**Forehead pendant for weddings and festivals**

Brides and wedding guests who wear Indian imitation jewellery need a maang tikka: a pendant that lies on the forehead and hangs from a chain led back along the parting. The wearer fixes it herself, without a mirror, to a lock of hair or a hairpin. It stays on through hours of dancing in heat and sweat. It follows the curve of the head, its stones face forward, and it does not pull at the hair.

Buyers expect one large blue oval stone as the focus, an openwork medallion in turquoise, pink and clear below it, and a row of three moving drops. The same metalwork must take other stone colours, as we sell five colourways. Stones come from the trade as calibrated stock ovals. Glass varies by 0.1 mm and natural stone by 0.2 mm.

The maker is a small imitation-jewellery workshop. Whatever it casts needs about 1 mm in free-standing walls and floors to fill reliably. Bench time is scarce, so stones cannot be set one by one with hand tools.

| Need | Target or limit |
|---|---|
| Yearly volume | 2,000 |
| Hanging length | 115 to 145 mm |
| Width, over everything | 32 mm at most |
| Mass | about 8 g, 9 g at most |
| Snag on any drop | 5 N downward, nothing opens or stays bent |
| Hairpin to hook over | wire up to 1.5 mm |
| Swing of the drops | at least 25° to front and back |
| Nickel release to skin | 0.5 µg/cm² a week at most |
| All tools and dies | 20,000 dollars at most |

**Design reasoning**

**What loads a thing that weighs almost nothing**

At the 9 g limit the pendant pulls with 0.009 × 9.81 = 0.09 N, which stresses nothing. The snag governs: 5 N on one drop runs through every joint up to the hook. The second case is movement. The string must bend over the head while each stone keeps facing forward.

**A string of stiff settings**

| Choice | Alternative | Why it loses |
|---|---|---|
| Separate settings, linked | One rigid strip | Cannot follow the head, and its drops cannot swing |
| Loops brazed to the settings | Loose open rings between them | Each has a mouth that can catch hair |
| Medallion as one casting | Fourteen cups soldered together | 28,000 cups a year to place by hand |
| Lost-wax brass | Die-cast zinc | Three costly steel dies against the tool limit, and zinc cannot be silver-brazed |
| Glued stones | Claws | 20 stones × 2,000 = 40,000 to set by hand |
| Open hook | Sprung clip | More pieces, and a mechanism to work unseen |

From the top come a hook, a chain, two small stone links, the blue stone, the medallion and three drops. The length adds up as 14 for the hook and its eye, 30 for chain and jump rings, 25 for the links, 22 for the bezel, 25 for the medallion and 13 for the middle drop: 129 mm.

**Keeping every stone face forward**

Each setting's eye lies in the plane of its face, and each loop below a setting stands square to it. Eye and loop cross at right angles, so no setting has to turn sideways to hang.

The eye carries the whole snag, so unlike the floors it keeps to the 1 mm that fills reliably: it is 1.1 mm thick, with a 1.4 mm bore. The loop is 0.8 mm wire with a 1.7 mm bore. Wire therefore runs in 1.75 times its own thickness one way and 1.55 times the other, which leaves play for the curve of the head.

A loop has to be open to pass through a closed cast eye. It is twisted open, threaded, shut and brazed to its setting by a flat filed across the cut. The braze closes the cut.

**Three drops without a clash**

Each drop is 8.8 mm wide over its leaves. The outer loops are rooted 8.2 mm off the axis. If they hung plumb, the drops would overlap by about 0.2 mm. Slanting these loops outward by 25° moves the drops to 9.3 mm and leaves about 1 mm between them. The row is then 2 × (9.32 + 4.42) = 27.5 mm wide, wider than the 25 mm medallion.

**A hook that is blunt in the hair**

The hook is 0.9 mm wire, folded at its tip and led back beside itself, so a small loop enters the hair and not a cut end. The throat is 2.0 mm, which passes the hairpin. Behind it the bend is 3.5 mm across. The crown stands plumb over the bottom of the eye.

The second wire is also needed for strength. The root lies 2.0 mm off the line of pull, and brazing anneals it to a yield of about 125 MPa. Two wires see 5 × 2.0 / (2 × 0.0716) + 4 = 74 MPa. One wire would see 148 MPa and start to yield.

A butt joint between the hook's ends and a round eye would touch at points. Instead, a 0.9 mm groove, 0.45 mm deep, crosses both ends. The eye's 0.8 mm wire lies in it with room for braze, and its own cut is closed there too.

**The only rings left unsoldered**

Two jump rings join the chain to the hook's eye and to the upper link. They are fitted after brazing and so stay hard. Their ends must butt, as drawn to 0.03 mm, or they too could catch hair. The ring is 4 × 0.8 mm. With its cut at one side, the other side carries all the bending: 5 × 1.6 / 0.0503 = 159 MPa, about a quarter more on the inside of the curve, plus 10 direct, so about 210 MPa against 330. In 0.6 mm wire the bending alone would be 8 / 0.0212 = 377 MPa, and the ring would start to open.

**Seats that forgive the stones**

Stones rest on closed floors, in seats 0.15 mm larger all round for glass and 0.2 mm for the blue stone. Epoxy holds the whole back: π/4 × 5 × 7 = 27 mm² on a link stone. One metal string serves all colourways, because the stones go in last.

Cast floors are 0.5 mm. The workshop itself needs 1.0 mm, but the castings cover about 650 mm², so the other 0.5 mm would add 0.5 × 650 × 0.0085 = 2.8 g and bring the pendant to about 11.3 g. The castings therefore come from a foundry that casts thinner. Rims are only about 0.6 mm wide at the foot, under the 1 mm that fills reliably, so they stay low, 0.5 mm above the seat. The first castings must show that they fill. The blue stone is 4.0 mm high and needs a taller wall, so its bezel is drawn from 0.5 mm sheet. A cast one with 1 mm walls and floor would add about 1.2 g.

**Pieces, materials and processes**

| Piece (count) | Material | Process and what it asks of the shape |
|---|---|---|
| Hook (1) | C260 brass wire 0.9 | Bent; groove drilled across both ends in a jig |
| Hook eye (1) | C260 wire 0.8 | Bent; cut placed in the lap |
| Loops (7) | C260 wire 0.8 | Bent; flat filed across the cut |
| Link settings (2), drop settings (3) | CC768S silicon brass | Lost wax, at a foundry; leaves rise along the die's pull, eye cast on |
| Medallion (1) | CC768S silicon brass | Lost wax, at a foundry, fed through the centre cup; struts on 1.1 mm feet, square-edged pads for the slanted loops |
| Bezel (1) | C260 sheet 0.5 | Laser-cut blank, drawn, restruck, trimmed; 0.5 mm inside radius |

Bought parts are soldered long-and-short brass chain (seven links), the two jump rings and 20 stones: one sodalite cabochon and 19 of glass. The clear and pink stones are foiled.

**Heat first, gold next, stones last**

1. Braze the hook to its eye, with the neck in copper jaws so that the bend stays half-hard.
2. Braze the upper loop to the bezel. Thread each remaining loop through the eye below it, shut it and braze it on.
3. Hang the chain with the two jump rings.
4. Plate and lacquer the whole string: copper, a nickel-free barrier, then gold. No metal is bent after this.
5. Glue in the stones, since baths and heat would harm foil and glue.

**Check against the brief**

| Target | Verdict |
|---|---|
| 2,000 a year | Not timed: no stone is set with hand tools, but 16,000 joints a year are brazed by torch and 40,000 stones glued; a trial batch must be timed |
| Length 115 to 145 mm | Met: 129 mm |
| Width 32 mm | Met: 27.5 mm, over the outer drops |
| Mass 9 g | Not shown: about 8.5 g expected, but undrawn braze, glue and plating have only 0.5 g to spare; sum all the masses, then weigh |
| Snag of 5 N | To be tested; calculated at 0.64 of yield in the jump rings and 0.6 in the hook root and the slanted loops |
| Hairpin 1.5 mm | Met: throat 2.0 mm |
| Wear in dancing and sweat | Not shown: the throat stays open, so a pin could slip out. Wearers must try hold, comfort in the hair and fit to the head; if it slips, the hook needs a narrower throat or a catch |
| Swing 25° | To be tested; about 30° each way expected |
| Nickel release | To be tested on plated samples |
| Tools 20,000 dollars | Not costed; served by wax dies, plain wire bending and stock chain, rings and stones; dies, jigs and the bezel's drawing and trimming tools need quotes |

The mass depends on the foundry, which has yet to show that it can fill 0.5 mm floors. With 1.0 mm floors the pendant would be about 2.3 g over the limit. That mass would then have to come off elsewhere before release. Thin castings will also cost more.

Other weak spots remain:
- The slanted loops bend their braze as well as pull it, and thin floors leave them little edge. Their pads therefore keep square top edges and stand 0.9 mm high. I estimate 80 MPa in the braze, where rounded pads would give about 110, and 75 MPa in the wire.
- The middle drop's loop sits on a cup whose upright wall is only 0.45 mm high. If no braze ran up the cup's shoulder, the joint would see about 70 MPa. The loop's cut also lies just above that wall, so the braze must be seen to run up and close it. Left open, the loop would see at least 5 × 1.25 / 0.0503 = 124 MPa in bending and 10 direct, over its annealed yield of 125. A square-edged pad like the outer ones would cover the cut; it is not in the model yet and should be added.
- Between its cups the medallion is only 0.65 mm thick. The 5 N test must include an outer drop, which pulls on it off its axis; the stress there must be worked out first.
- The hook's throat should take a set at about 5.6 N of spreading force, but at only 2.1 N if the torch softens the bend. The copper jaws matter, and the first samples must be tried.
- A sideways knock of about 2.3 N on the hook's end could bend it if its eye were held fast. On a loose chain it normally gives way.
- The European Union, which sets this nickel limit, also limits lead in jewellery, to 0.05% by weight, and a child may suck a pendant wherever it is sold. A leaded casting brass such as CC754S is far over that, so the castings are of silicon brass. Its grade alone does not guarantee the limit, so each lot is bought with a certificate for 0.05%, and wire, sheet, chain, jump rings and glass are bought to the same limit. Trials must still show that this brass fills the 0.5 mm floors and brazes.

design.py (build123d, millimetres) builds the pieces and their assembly, and ends with product, the parts list, where each made piece names the folder of its shop programs. Its other words: bodies: what moves as one, the first standing still; joins: how the copies of a body hold; joints: a tree, each at 0 in the pose drawn; order: each copy with the way it comes from, and how far; show: about six seconds of the product at work; stands: false if it is held, hung or bolted down; mounted: what a wall, door or bench holds; slack: loose by nature, but captive; in_place: wound, tied or threaded where it sits; carries: the load of its use; yearly: how many are made in a year; spec: the ratings, loads, sizes and flows of such a product.

FILE: design.py
"""Maang tikka: hook, chain, two stone links, a cabochon, a medallion and three drops, all gold-plated."""
from math import acos, cos, degrees, radians, sin

from build123d import *


# Calibrated oval stones with flat backs: size along x, size along y, height
BLUE, SMALL, CENTRE = (12, 16, 4.0), (4, 3, 1.5), (6, 4, 1.5)
LINK_STONE, DROP_STONE = (5, 7, 1.5), (6, 8, 1.7)
SKIRT, BLUE_BEVEL = 0.5, 0.3  # upright edge under a dome or crown; bevel round the blue stone's back
ROOM, BLUE_ROOM = 0.15, 0.2  # round a glass stone, which varies by 0.1, and the blue one, which varies by 0.2

# Settings face +z, and their eyes lie in the plane z = 0. Links, medallion and drops are lost-wax brass.
WALL, SHOULDER_R = 0.6, 0.55
EDGE_R, COVE_R = 0.2, 0.15  # top edges; the foot of a seat
FLOOR = 0.5  # needs a foundry, but 1.0 would add 2.8 g; every stone has a closed back, which seals its foil and takes the glue
EYE_R, EYE_WIRE = 1.25, 1.1  # an eye carries the snag, so it keeps to the 1 mm that fills reliably
RIM_Z, LEAF_Z = 0.5, 0.9  # link and drop: top of the rim and of the leaves
LEAF_TIP_R = 0.22

LINK_W, LINK_L, LINK_CORNER_R, LINK_EYE_Y = 6.5, 8.6, 2.9, 5.6
LINK_LOOP = (0, -LINK_L / 2, 0)  # a loop: its root and its slant
# A leaf: its two tips, then the bow of its outer and of its inner edge
LINK_LEAVES = [((0.45, 4.05), (2.95, 2.3), 0.6, 0.1), ((2.95, 1.5), (2.95, -1.5), 0.25, 0.05),
               ((2.95, -2.3), (0.45, -4.05), 0.6, 0.1)]

DROP_OUTLINE = [(0, 5.4), (2.2, 3.7), (3.6, 1.3), (4.1, -1.5), (2.5, -4.1), (0, -4.9)]
DROP_EYE_Y = 6.3
DROP_LEAVES = [((0.3, 5.0), (3.25, 1.8), 0.6, 0.25), ((3.55, 1.05), (2.55, -3.6), 1.1, 0.35),
               ((2.0, -4.15), (-2.0, -4.15), 0.75, 0.25)]

# The bezel is a cup drawn from sheet, as its tall thin wall would not fill in a casting
SHEET, BEZEL_SEAT_Z, BEZEL_DEPTH, BEZEL_CORNER_R = 0.5, -0.8, 1.5, 0.5
BEZEL_END = BLUE[1] / 2 + BLUE_ROOM + SHEET
BEZEL_LOOP = (0, -BEZEL_END, 0)

CUP_Z, RING_Z, WEB_Z = 0.5, 0.4, 0.15  # medallion: top of the cups, of the ring and struts, of the web
CUP_L, CUP_HALF, CUP_CORNER_R = SMALL[0] + 2 * (ROOM + WALL), SMALL[1] / 2 + ROOM + WALL, 0.6
BORDER = [(3.2, 8.3, -12), (8.7, 5.05, -50), (10.3, -1.8, -98), (6.2, -7.2, -151), (0, -8.7, 180)]  # x, y, turn
PETAL, PETAL_L = (5.0, 2.9, -46), 7.0
RING, WEB = (17.2, 13.5), (18.6, 16.4)
STRUT = [(0.35, 2.5), (1.0, 4.2), (2.8, 5.1)]
STRUT_FOOT = 1.1  # each strut stands on a wider foot, so that it fills
BEAD_Y, BEAD_D, BEAD_TOP_R = 4.65, 1.1, 0.5
TIES = [(5.8, 0, 0, 2.2, 1.6), (3.3, 1.5, 45, 1.2, 1.7), (3.1, 5.5, -20, 1.8, 1.2), (7.5, 1.8, 15, 1.2, 1.6),
        (0, 3.9, 0, 1.7, 1.2)]  # x, y, turn, size
MEDALLION_EYE_Y, EYE_WEB = 10.95, (2.4, 1.8)
DROP_LOOPS = [(-8.2, -8.6, -25), (0, BORDER[-1][1] - CUP_HALF, 0), (8.2, -8.6, 25)]
PAD = (1.3, 1.2, 0.3)  # a flat seat for each slanting loop: size and corner radius

# Wire work in half-hard brass, with centre-line radii
WIRE, HOOK_WIRE = 0.8, 0.9
LOOP_R, LOOP_FLAT = 1.25, 0.25  # a loop is filed flat across its cut and brazed on there, which shuts it
LOOP_SEAT = LOOP_R + WIRE / 2 - LOOP_FLAT
JUMP_R = 1.6  # stock jump ring, 4 outside: at the rated pull of 5 N it bears 210 MPa, two thirds of its yield
OVAL_END_R, OVAL_SIDE_R = 1.95, 2.65
OVAL_A = OVAL_END_R + (OVAL_SIDE_R - OVAL_END_R) * sin(radians(45))
OVAL_B = OVAL_SIDE_R - (OVAL_SIDE_R - OVAL_END_R) * cos(radians(45))
BAND_L, BAND_B, BAND_T, BAND_W = 4.5, 3.6, 0.6, 1.2  # short link: outside, and its flat wire
CUT = 1  # degrees between the butted ends of a ring
# A move along a wire: straight length, turn about the wire, angle and radius of the bend
OVAL_MOVES = [(0, 0, 45, OVAL_SIDE_R), (0, 0, 90, OVAL_END_R), (0, 0, 90, OVAL_SIDE_R), (0, 0, 90, OVAL_END_R),
              (0, 0, 45, OVAL_SIDE_R)]
HOOK_EYE_MOVES = [*OVAL_MOVES[:-1], (0, 0, 45 - CUT, OVAL_SIDE_R)]
HOOK_NECK = [(1.0, 0, 35, 5), (4.3, 180, 125, 1.8)]  # the crown stands plumb over the bottom of the eye
HOOK_RETURN = [(0, 0, 73, 2.8), (2.9, 180, 24, 3)]  # return leg, a throat of 2 that passes a hairpin, and flare
TIP_R, TIP_NECK_R, TIP_LEG = 1.0, 1.5, 0.5  # the fold is a small blunt loop
HOOK_PITCH, EYE_TILT = 0.94, 21
# Both ends of the hook lap behind the eye, whose wire lies in a groove across them, with room for the braze
LAP_D, LAP_Y, LAP_Z = WIRE + 0.1, -HOOK_WIRE / 2, 0.4
HOOK_START = ((HOOK_PITCH / 2, 0, 0), (0, 0, 1), (0, -1, 0))  # place, heading, side of the first bend

# As it hangs
EYE_Z = 114.4  # lowest point of the hook eye's centre line
PLAY, BAND_PLAY = 0.02, 0.1
HOOK_TWIST = 38
CHAIN_TWIST = [-36, 52, -60, 44, -66, 24, -70, 8, -76]  # jump ring, seven links, jump ring


def oval(size, grow=0.0, mode=Mode.ADD):
    return Ellipse(size[0] / 2 + grow, size[1] / 2 + grow, mode=mode)


def top_edges(part):
    return part.edges().group_by(Axis.Z)[-1]


def both_sides(places):
    """The places (x, y, turn) with their mirror images about the y axis."""
    return [Location((side * x, y), side * turn) for x, y, turn in places for side in ((1, -1) if x else (1,))]


def four_ways(x, y, turn):
    return both_sides([(x, y, turn), (x, -y, -turn)])


def bent_wire(start, moves, d=WIRE):
    """Round wire along straights and bends."""
    at, heading, side = map(Vector, start)
    with BuildPart() as wire:
        with BuildSketch(Plane(at, z_dir=heading)):
            Circle(d / 2)
        with BuildLine():
            for length, turn, angle, radius in moves:
                if length:
                    at = Line(at, at + heading * length) @ 1
                side = side.rotate(Axis((0, 0, 0), heading), turn)
                if angle:
                    centre, hinge = at + side * radius, Axis((0, 0, 0), heading.cross(side))
                    at = ThreePointArc(*[centre - side.rotate(hinge, angle * k / 2) * radius for k in range(3)]) @ 1
                    heading, side = heading.rotate(hinge, angle), side.rotate(hinge, angle)
        sweep()
    return wire.part


def ring_start(radius):
    return (radius, 0, 0), (0, 1, 0), (-1, 0, 0)


def hook_moves():
    """Out to the tip, round the fold, and back beside itself."""
    out, spread = HOOK_NECK + HOOK_RETURN, degrees(acos((HOOK_PITCH / 2 + TIP_NECK_R) / (TIP_R + TIP_NECK_R)))
    fold = [(TIP_LEG, 90, spread, TIP_NECK_R), (0, 180, 180 + 2 * spread, TIP_R), (0, 180, spread, TIP_NECK_R)]
    straights = [(TIP_LEG, -90)] + [move[:2] for move in reversed(out)]
    bends = [move[2:] for move in reversed(out)] + [(0, 0)]
    return out + fold + [straight + bend for straight, bend in zip(straights, bends)]


def make_hook():
    with BuildPart() as hook:
        add(bent_wire(HOOK_START, hook_moves(), HOOK_WIRE))
        with BuildSketch(Plane.YZ), Locations((LAP_Y, LAP_Z)):
            Circle(LAP_D / 2)
        extrude(amount=HOOK_PITCH + HOOK_WIRE, both=True, mode=Mode.SUBTRACT)
    return hook.part


def make_hook_eye():
    return bent_wire(ring_start(OVAL_B), HOOK_EYE_MOVES)


def make_oval_link():
    return bent_wire(ring_start(OVAL_B), OVAL_MOVES)


def make_short_link():
    with BuildPart() as link:
        with BuildSketch():
            SlotOverall(BAND_L, BAND_B, rotation=90)
            SlotOverall(BAND_L - 2 * BAND_T, BAND_B - 2 * BAND_T, rotation=90, mode=Mode.SUBTRACT)
        extrude(amount=BAND_W / 2, both=True)
        fillet(top_edges(link) + link.edges().group_by(Axis.Z)[0], EDGE_R)
    return link.part


def make_jump_ring(radius=JUMP_R):
    with BuildPart() as ring:
        with BuildSketch(Plane.XZ), Locations((radius, 0)):
            Circle(WIRE / 2)
        revolve(axis=Axis.Z, revolution_arc=360 - CUT)
    return ring.part


def make_loop():
    with BuildPart() as loop:
        add(make_jump_ring(LOOP_R))
        split(bisect_by=Plane.YZ.offset(LOOP_SEAT), keep=Keep.BOTTOM)
    return loop.part


def eye(y):
    with BuildPart() as part, Locations((0, y)):
        Torus(EYE_R, EYE_WIRE / 2, rotation=(0, 0, -90))
    return part.part


def leaves(rows):
    """Crescent leaves with rounded tops, on both sides of a rim."""
    with BuildPart() as part:
        with BuildSketch(Plane.XY.offset(-FLOOR)):
            for a, b, outer, inner in rows:
                with BuildSketch() as leaf:
                    with BuildLine():
                        SagittaArc(a, b, outer)
                        SagittaArc(a, b, inner)
                    make_face()
                    offset(amount=LEAF_TIP_R)
                if a[0] != -b[0]:
                    mirror(leaf.sketch, Plane.YZ)
        extrude(amount=FLOOR + LEAF_Z)
        fillet(top_edges(part), EDGE_R)
    return part.part


def seat(stone):
    """The room for a stone, down to the floor that it is glued to."""
    with BuildPart() as room:
        with BuildSketch():
            oval(stone, ROOM)
        extrude(amount=stone[2])
        fillet(room.edges().group_by(Axis.Z)[0], COVE_R)
    return room.part


def make_link_setting():
    with BuildPart() as link:
        with BuildSketch(Plane.XY.offset(-FLOOR)):
            RectangleRounded(LINK_W, LINK_L, LINK_CORNER_R)
        extrude(amount=FLOOR + RIM_Z)
        add(leaves(LINK_LEAVES))
        add(eye(LINK_EYE_Y))
        add(seat(LINK_STONE), mode=Mode.SUBTRACT)
    return link.part


def make_drop_setting():
    with BuildPart() as drop:
        with BuildSketch(Plane.XY.offset(-FLOOR)):
            with BuildLine():
                ThreePointArc(*DROP_OUTLINE[:3])
                ThreePointArc(*DROP_OUTLINE[2:5])
                TangentArc(DROP_OUTLINE[5], DROP_OUTLINE[4], tangent=(1, 0))
                mirror(about=Plane.YZ)
            make_face()
        extrude(amount=FLOOR + RIM_Z, dir=(0, 0, 1))
        add(leaves(DROP_LEAVES))
        add(eye(DROP_EYE_Y))
        add(seat(DROP_STONE), mode=Mode.SUBTRACT)
    return drop.part


def bezel_form(grow, depth):
    """The room in the bezel, grown all round."""
    with BuildPart() as form:
        with BuildSketch(Plane.XY.offset(BEZEL_SEAT_Z - grow)):
            oval(BLUE, BLUE_ROOM + grow)
        extrude(amount=depth + grow)
        fillet(form.edges().group_by(Axis.Z)[0], BEZEL_CORNER_R + grow)
    return form.part


def make_bezel():
    with BuildPart() as bezel:
        add(bezel_form(SHEET, BEZEL_DEPTH))
        add(bezel_form(0, BEZEL_DEPTH), mode=Mode.SUBTRACT)
    return bezel.part


def cup(outline, stone):
    """A cup with a floor and a rounded rim; its stone rests on z = 0."""
    with BuildPart() as part:
        with BuildSketch(Plane.XY.offset(-FLOOR)):
            add(outline)
        extrude(amount=FLOOR + CUP_Z)
        fillet(top_edges(part), SHOULDER_R)
        add(seat(stone), mode=Mode.SUBTRACT)
    return part.part


def make_medallion():
    with BuildSketch() as centre:
        oval(CENTRE, ROOM + WALL)
    with BuildSketch() as horseshoe:
        Ellipse(CUP_L / 2, CUP_HALF)
        Rectangle(CUP_L, CUP_HALF, align=(Align.CENTER, Align.MAX))
        fillet(horseshoe.vertices().group_by(Axis.Y)[0], CUP_CORNER_R)
    with BuildSketch() as petal:
        with BuildLine():
            for bow in (CUP_HALF, -CUP_HALF):
                SagittaArc((-PETAL_L / 2, 0), (PETAL_L / 2, 0), bow)
        make_face()
        fillet(petal.vertices(), CUP_CORNER_R)
    with BuildLine() as strut:
        ThreePointArc(*STRUT)
    with BuildPart() as medallion:
        # oval ring, struts, pads and beads
        with BuildSketch(Plane.XY.offset(-FLOOR)):
            oval(RING)
            oval(RING, -WALL, Mode.SUBTRACT)
            SlotArc(strut.edge(), WALL)
            mirror(about=Plane.YZ)
            mirror(about=Plane.XZ)
        extrude(amount=FLOOR + RING_Z)
        fillet(top_edges(medallion), EDGE_R)
        # the pads keep square top edges, which gives the loops more to braze to
        with BuildSketch(Plane.XY.offset(-FLOOR)), Locations(both_sides(DROP_LOOPS[2:])):
            RectangleRounded(*PAD, align=(Align.CENTER, Align.MIN))
        extrude(amount=FLOOR + RING_Z)
        with BuildSketch(Plane.XY.offset(-FLOOR)), Locations((0, BEAD_Y), (0, -BEAD_Y)):
            Circle(BEAD_D / 2)
        extrude(amount=FLOOR + CUP_Z)
        fillet(top_edges(medallion), BEAD_TOP_R)
        # low web outside the ring, feet of the struts, and ties between the cups
        with BuildSketch(Plane.XY.offset(-FLOOR)):
            oval(WEB)
            oval(RING, -WALL / 2, Mode.SUBTRACT)
            SlotArc(strut.edge(), STRUT_FOOT)
            mirror(about=Plane.YZ)
            mirror(about=Plane.XZ)
            with Locations((0, MEDALLION_EYE_Y - EYE_R)):
                Rectangle(*EYE_WEB, align=(Align.CENTER, Align.MAX))
            for x, y, turn, *size in TIES:
                with Locations(four_ways(x, y, turn)):
                    Rectangle(*size)
        extrude(amount=FLOOR + WEB_Z)
        # cups, let into the frame to the middle of their walls
        with BuildSketch():
            with Locations(both_sides(BORDER) + four_ways(*PETAL)):
                oval(SMALL, ROOM + WALL / 2)
            oval(CENTRE, ROOM + WALL / 2)
        extrude(amount=FLOOR, both=True, mode=Mode.SUBTRACT)
        with Locations(both_sides(BORDER)):
            add(cup(horseshoe.sketch, SMALL))
        with Locations(four_ways(*PETAL)):
            add(cup(petal.sketch, SMALL))
        add(cup(centre.sketch, CENTRE))
        add(eye(MEDALLION_EYE_Y))
    return medallion.part


def make_cabochon(size, bevel=0):
    wide, long, high = size
    with BuildPart() as stone:
        with BuildSketch(Plane.XZ):
            with Locations((0, SKIRT)):
                Ellipse(wide / 2, high - SKIRT)
            Rectangle(wide / 2, high, align=Align.MIN, mode=Mode.INTERSECT)
            Rectangle(wide / 2, SKIRT, align=Align.MIN)
        revolve(axis=Axis.Z)
        if bevel:
            chamfer(stone.faces().sort_by(Axis.Z)[0].edges(), bevel)
        scale(by=(1, long / wide, 1), about=(0, 0, 0))
    return stone.part


def make_faceted_stone(size):
    wide, long, high = size
    rows = [(24, 1, 0, 0), (24, 1, SKIRT, 0), (8, 0.82, 0.75 * high, 22.5),
            (8, 0.58, high, 0)]  # corners, share of the size, height, turn: from the back up to the table
    with BuildPart() as stone:
        ConvexPolyhedron([(share * wide / 2 * cos(a), share * long / 2 * sin(a), z) for n, share, z, turn in rows
                          for a in (radians(turn + 360 * k / n) for k in range(n))])
    return stone.part


def loop_at(x, y, slant):
    """A loop that hangs from the root (x, y), square to the face."""
    return Location((x, y), slant) * Pos(Y=-LOOP_SEAT) * Rot(Z=90) * Rot(X=90)


# Each piece hangs on the one above: PLACE is where it lies, PIVOT what it swings about.
JUMP, OVAL, BAND = JUMP_R - WIRE / 2, OVAL_A - WIRE / 2, BAND_L / 2 - BAND_T - BAND_PLAY  # half the length inside
CHAIN = {"Jump ring-1": JUMP, "Oval link-1": OVAL, "Short link-1": BAND, "Oval link-2": OVAL, "Short link-2": BAND,
         "Oval link-3": OVAL, "Short link-3": BAND, "Oval link-4": OVAL, "Jump ring-2": JUMP}
LINKS, DROPS = ["Link setting-1", "Link setting-2"], ["Drop setting-1", "Drop setting-2", "Drop setting-3"]
CAST_EYE, BEZEL_EYE_Y = (EYE_R, EYE_WIRE), BEZEL_END + LOOP_SEAT  # the bezel's eye is a seventh loop
HOOKED = {LINKS[1]: (LINKS[0], LINK_LOOP, LINK_EYE_Y, *CAST_EYE), "Bezel-1": (LINKS[1], LINK_LOOP, BEZEL_EYE_Y, LOOP_R, WIRE),
          "Medallion-1": ("Bezel-1", BEZEL_LOOP, MEDALLION_EYE_Y, *CAST_EYE),
          **{name: ("Medallion-1", root, DROP_EYE_Y, *CAST_EYE) for name, root in zip(DROPS, DROP_LOOPS)}}  # on what, its loop, own eye
PLACE, PIVOT, level = {}, {}, EYE_Z + WIRE / 2
for (name, inside), twist in zip(CHAIN.items(), CHAIN_TWIST):
    PIVOT[name], PLACE[name] = (0, 0, level), Pos(Z=level + PLAY - inside) * Rot(Z=twist) * Rot(X=90)
    level += PLAY - 2 * inside
PIVOT[LINKS[0]], PLACE[LINKS[0]] = (0, 0, level), Pos(Z=level + PLAY + EYE_WIRE / 2 - EYE_R - LINK_EYE_Y) * Rot(X=90)
for name, (upper, root, eye_y, eye_r, eye_wire) in HOOKED.items():
    bearing = PLACE[upper] * Pos((loop_at(*root) * Pos(X=-LOOP_R)).position) * Pos(Y=(WIRE + eye_wire) / 2 + PLAY)
    PIVOT[name], PLACE[name] = bearing.position, bearing * Pos(Y=-eye_r - eye_y)
LOOP_PLACES = [*[PLACE[upper] * loop_at(*root) for upper, root, *_ in HOOKED.values()],
               PLACE["Bezel-1"] * Pos(Y=BEZEL_EYE_Y) * Rot(Z=-90)]

if __name__ == "__main__":
    oval_link, short_link, jump_ring, loop = make_oval_link(), make_short_link(), make_jump_ring(), make_loop()
    link_setting, drop_setting, small_stone = make_link_setting(), make_drop_setting(), make_cabochon(SMALL)
    link_stone, drop_stone = make_faceted_stone(LINK_STONE), make_faceted_stone(DROP_STONE)
    top, tilt = Pos(Z=EYE_Z) * Rot(Z=HOOK_TWIST), radians(EYE_TILT)
    shank = top * Pos(0, 2 * OVAL_B * sin(tilt) - LAP_Y, 2 * OVAL_B * cos(tilt) - LAP_Z)
    middle = PLACE["Medallion-1"]
    assembly = Compound(children=[
        shank * make_hook(),  # Hook-1
        top * Rot(X=90 - EYE_TILT) * Pos(Y=OVAL_B) * Rot(Z=90) * make_hook_eye(),  # Hook eye-1
        *[PLACE[f"Jump ring-{n}"] * Rot(Z=180) * jump_ring for n in (1, 2)],  # Jump ring
        *[PLACE[f"Oval link-{n}"] * oval_link for n in (1, 2, 3, 4)],  # Oval link
        *[PLACE[f"Short link-{n}"] * short_link for n in (1, 2, 3)],  # Short link
        *[PLACE[name] * link_setting for name in LINKS],  # Link setting
        PLACE["Bezel-1"] * make_bezel(),  # Bezel-1
        middle * make_medallion(),  # Medallion-1
        *[PLACE[name] * drop_setting for name in DROPS],  # Drop setting
        *[place * loop for place in LOOP_PLACES],  # Loop
        *[PLACE[name] * link_stone for name in LINKS],  # Link stone
        PLACE["Bezel-1"] * Pos(Z=BEZEL_SEAT_Z) * make_cabochon(BLUE, BLUE_BEVEL),  # Blue stone-1
        *[middle * place * small_stone for place in both_sides(BORDER)],  # Turquoise stone
        *[middle * place * small_stone for place in four_ways(*PETAL)],  # Pink stone
        middle * make_cabochon(CENTRE),  # Centre stone-1
        *[PLACE[name] * drop_stone for name in DROPS],  # Drop stone
    ])

STONES = {"Medallion-1": ["Centre stone-1", *[f"Pink stone-{n}" for n in range(1, 5)], *[f"Turquoise stone-{n}" for n in range(1, 10)]],
          **{name: [name.replace("setting", "stone")] for name in LINKS + DROPS}, "Bezel-1": ["Blue stone-1"]}
HANGS_ON = dict(zip([*CHAIN, LINKS[0]], ["Hook-1", *CHAIN])) | {name: row[0] for name, row in HOOKED.items()}
BODY = {name: name.lower().replace("-", " ") for name in ["Hook-1", *HANGS_ON]}
BRAZED = {f"Loop-{n}": upper for n, (upper, *_) in enumerate(HOOKED.values(), 1)} | {"Loop-7": "Bezel-1"}
PULL = 5  # N that hook, chain and loops are rated for; the ornament itself weighs 0.1 N
# All metal is linked and brazed bare, and then plated and lacquered as one string; the stones go in last
WROUGHT = {"material": "brass C260", "finish": "gold"}
CASTING = {"material": "brass CC768S", "finish": "gold"}  # silicon brass, certified to 0.05% lead at most
STOCK_CHAIN = {"bought": "soldered long-and-short brass chain 5.7 x 5.1, bare, by the metre: 7 links", **WROUGHT}
FOILED = {"material": "glass", "finish": "#e4e0e8 plastic"}
FROM_FRONT = {"from": [0, -1, 0], "travel": 10}


def pose(sway=0, worn=0, swing=0):
    move = {}
    for n, name in enumerate(HANGS_ON):
        angles = (6 * sway, swing) if name in DROPS else (sway, worn if n < 3 else -0.3 * worn)
        move[f"{BODY[name]}.tilt"], move[f"{BODY[name]}.lean"] = angles
    return {"move": move, "seconds": 1}


product = {
    "name": "Maang tikka",
    "yearly": 2000,

    "pieces": {
        "Hook": {"folder": "hook", **WROUGHT},
        "Hook eye": {"folder": "hook_eye", **WROUGHT},
        "Jump ring": {"bought": "open brass jump ring 4 x 0.8, hard, bare", **WROUGHT},
        "Oval link": STOCK_CHAIN,
        "Short link": STOCK_CHAIN,
        "Loop": {"folder": "loop", **WROUGHT},
        "Link setting": {"folder": "link_setting", **CASTING},
        "Bezel": {"folder": "bezel", **WROUGHT},
        "Medallion": {"folder": "medallion", **CASTING},
        "Drop setting": {"folder": "drop_setting", **CASTING},
        "Link stone": {"bought": "foiled flat-back faceted oval glass stone 7 x 5", **FOILED},
        "Drop stone": {"bought": "foiled flat-back faceted oval glass stone 8 x 6", **FOILED},
        "Centre stone": {"bought": "foiled oval glass cabochon 6 x 4", **FOILED},
        "Pink stone": {"bought": "foiled oval glass cabochon 4 x 3, pink", "material": "glass", "finish": "#c8285a plastic"},
        "Turquoise stone": {"bought": "oval glass cabochon 4 x 3, turquoise", "material": "glass", "finish": "#35b0a8 plastic"},
        "Blue stone": {"bought": "oval sodalite cabochon 16 x 12", "material": "stone", "grams": 1.0, "finish": "#34365e plastic"},
    },
    "bodies": {BODY["Hook-1"]: ["Hook-1", "Hook eye-1"],
               **{BODY[name]: [name, *STONES.get(name, []), *[loop for loop in BRAZED if BRAZED[loop] == name]] for name in HANGS_ON}},
    # The hook's neck is held in copper jaws while it is brazed, so that its bend stays half-hard
    "joins": [["Hook-1", "Hook eye-1", "solder"],  # cadmium-free silver braze, by torch, in the lap; it also shuts the eye
              *[[loop, setting, "solder"] for loop, setting in BRAZED.items()],  # silver braze, by torch; the fillets are not drawn
              *[[stone, setting, "glue"] for setting, stones in STONES.items() for stone in stones]],  # clear epoxy
    # Each ring rolls and slides in the next until metal meets
    "joints": [{"name": BODY[name], "type": "ball", "on": BODY[upper], "moves": BODY[name], "at": PIVOT[name], "axis": [0, 0, 1],
                "slack": True} for name, upper in HANGS_ON.items()],

    "order": [{"put": ["Hook eye-1"]}, {"put": ["Hook-1"], "from": [-sin(radians(HOOK_TWIST)), cos(radians(HOOK_TWIST)), 0], "travel": 10},
              *[{"put": [name], **FROM_FRONT} for name in [LINKS[0], *HOOKED, "Loop-7"]],
              *[{"put": [loop], "in_place": "opened"} for loop in list(BRAZED)[:-1]],
              # chain and jump rings follow the brazing, and so stay hard
              {"put": list(CHAIN)[1:-1], **FROM_FRONT},
              *[{"put": [name], "in_place": "opened"} for name in ("Jump ring-1", "Jump ring-2")],
              *[{"put": stones, **FROM_FRONT} for stones in STONES.values()]],
    "show": [pose(sway=1.2), pose(sway=-1.2), pose(worn=15), pose(worn=15, swing=30), pose(worn=15, swing=-30), pose()],
    "carries": [{"on": [DROPS[1]], "newtons": PULL}],
    "spec": {"size": [27, None, 129], "grams": 8.5, "loads": [{"on": name, "newtons": PULL, "way": [0, 0, -1]} for name in DROPS[1:]]},
    "stands": False,
    "mounted": ["Hook-1"],  # it is not fixed, but hangs freely over a lock of hair or a hairpin
}
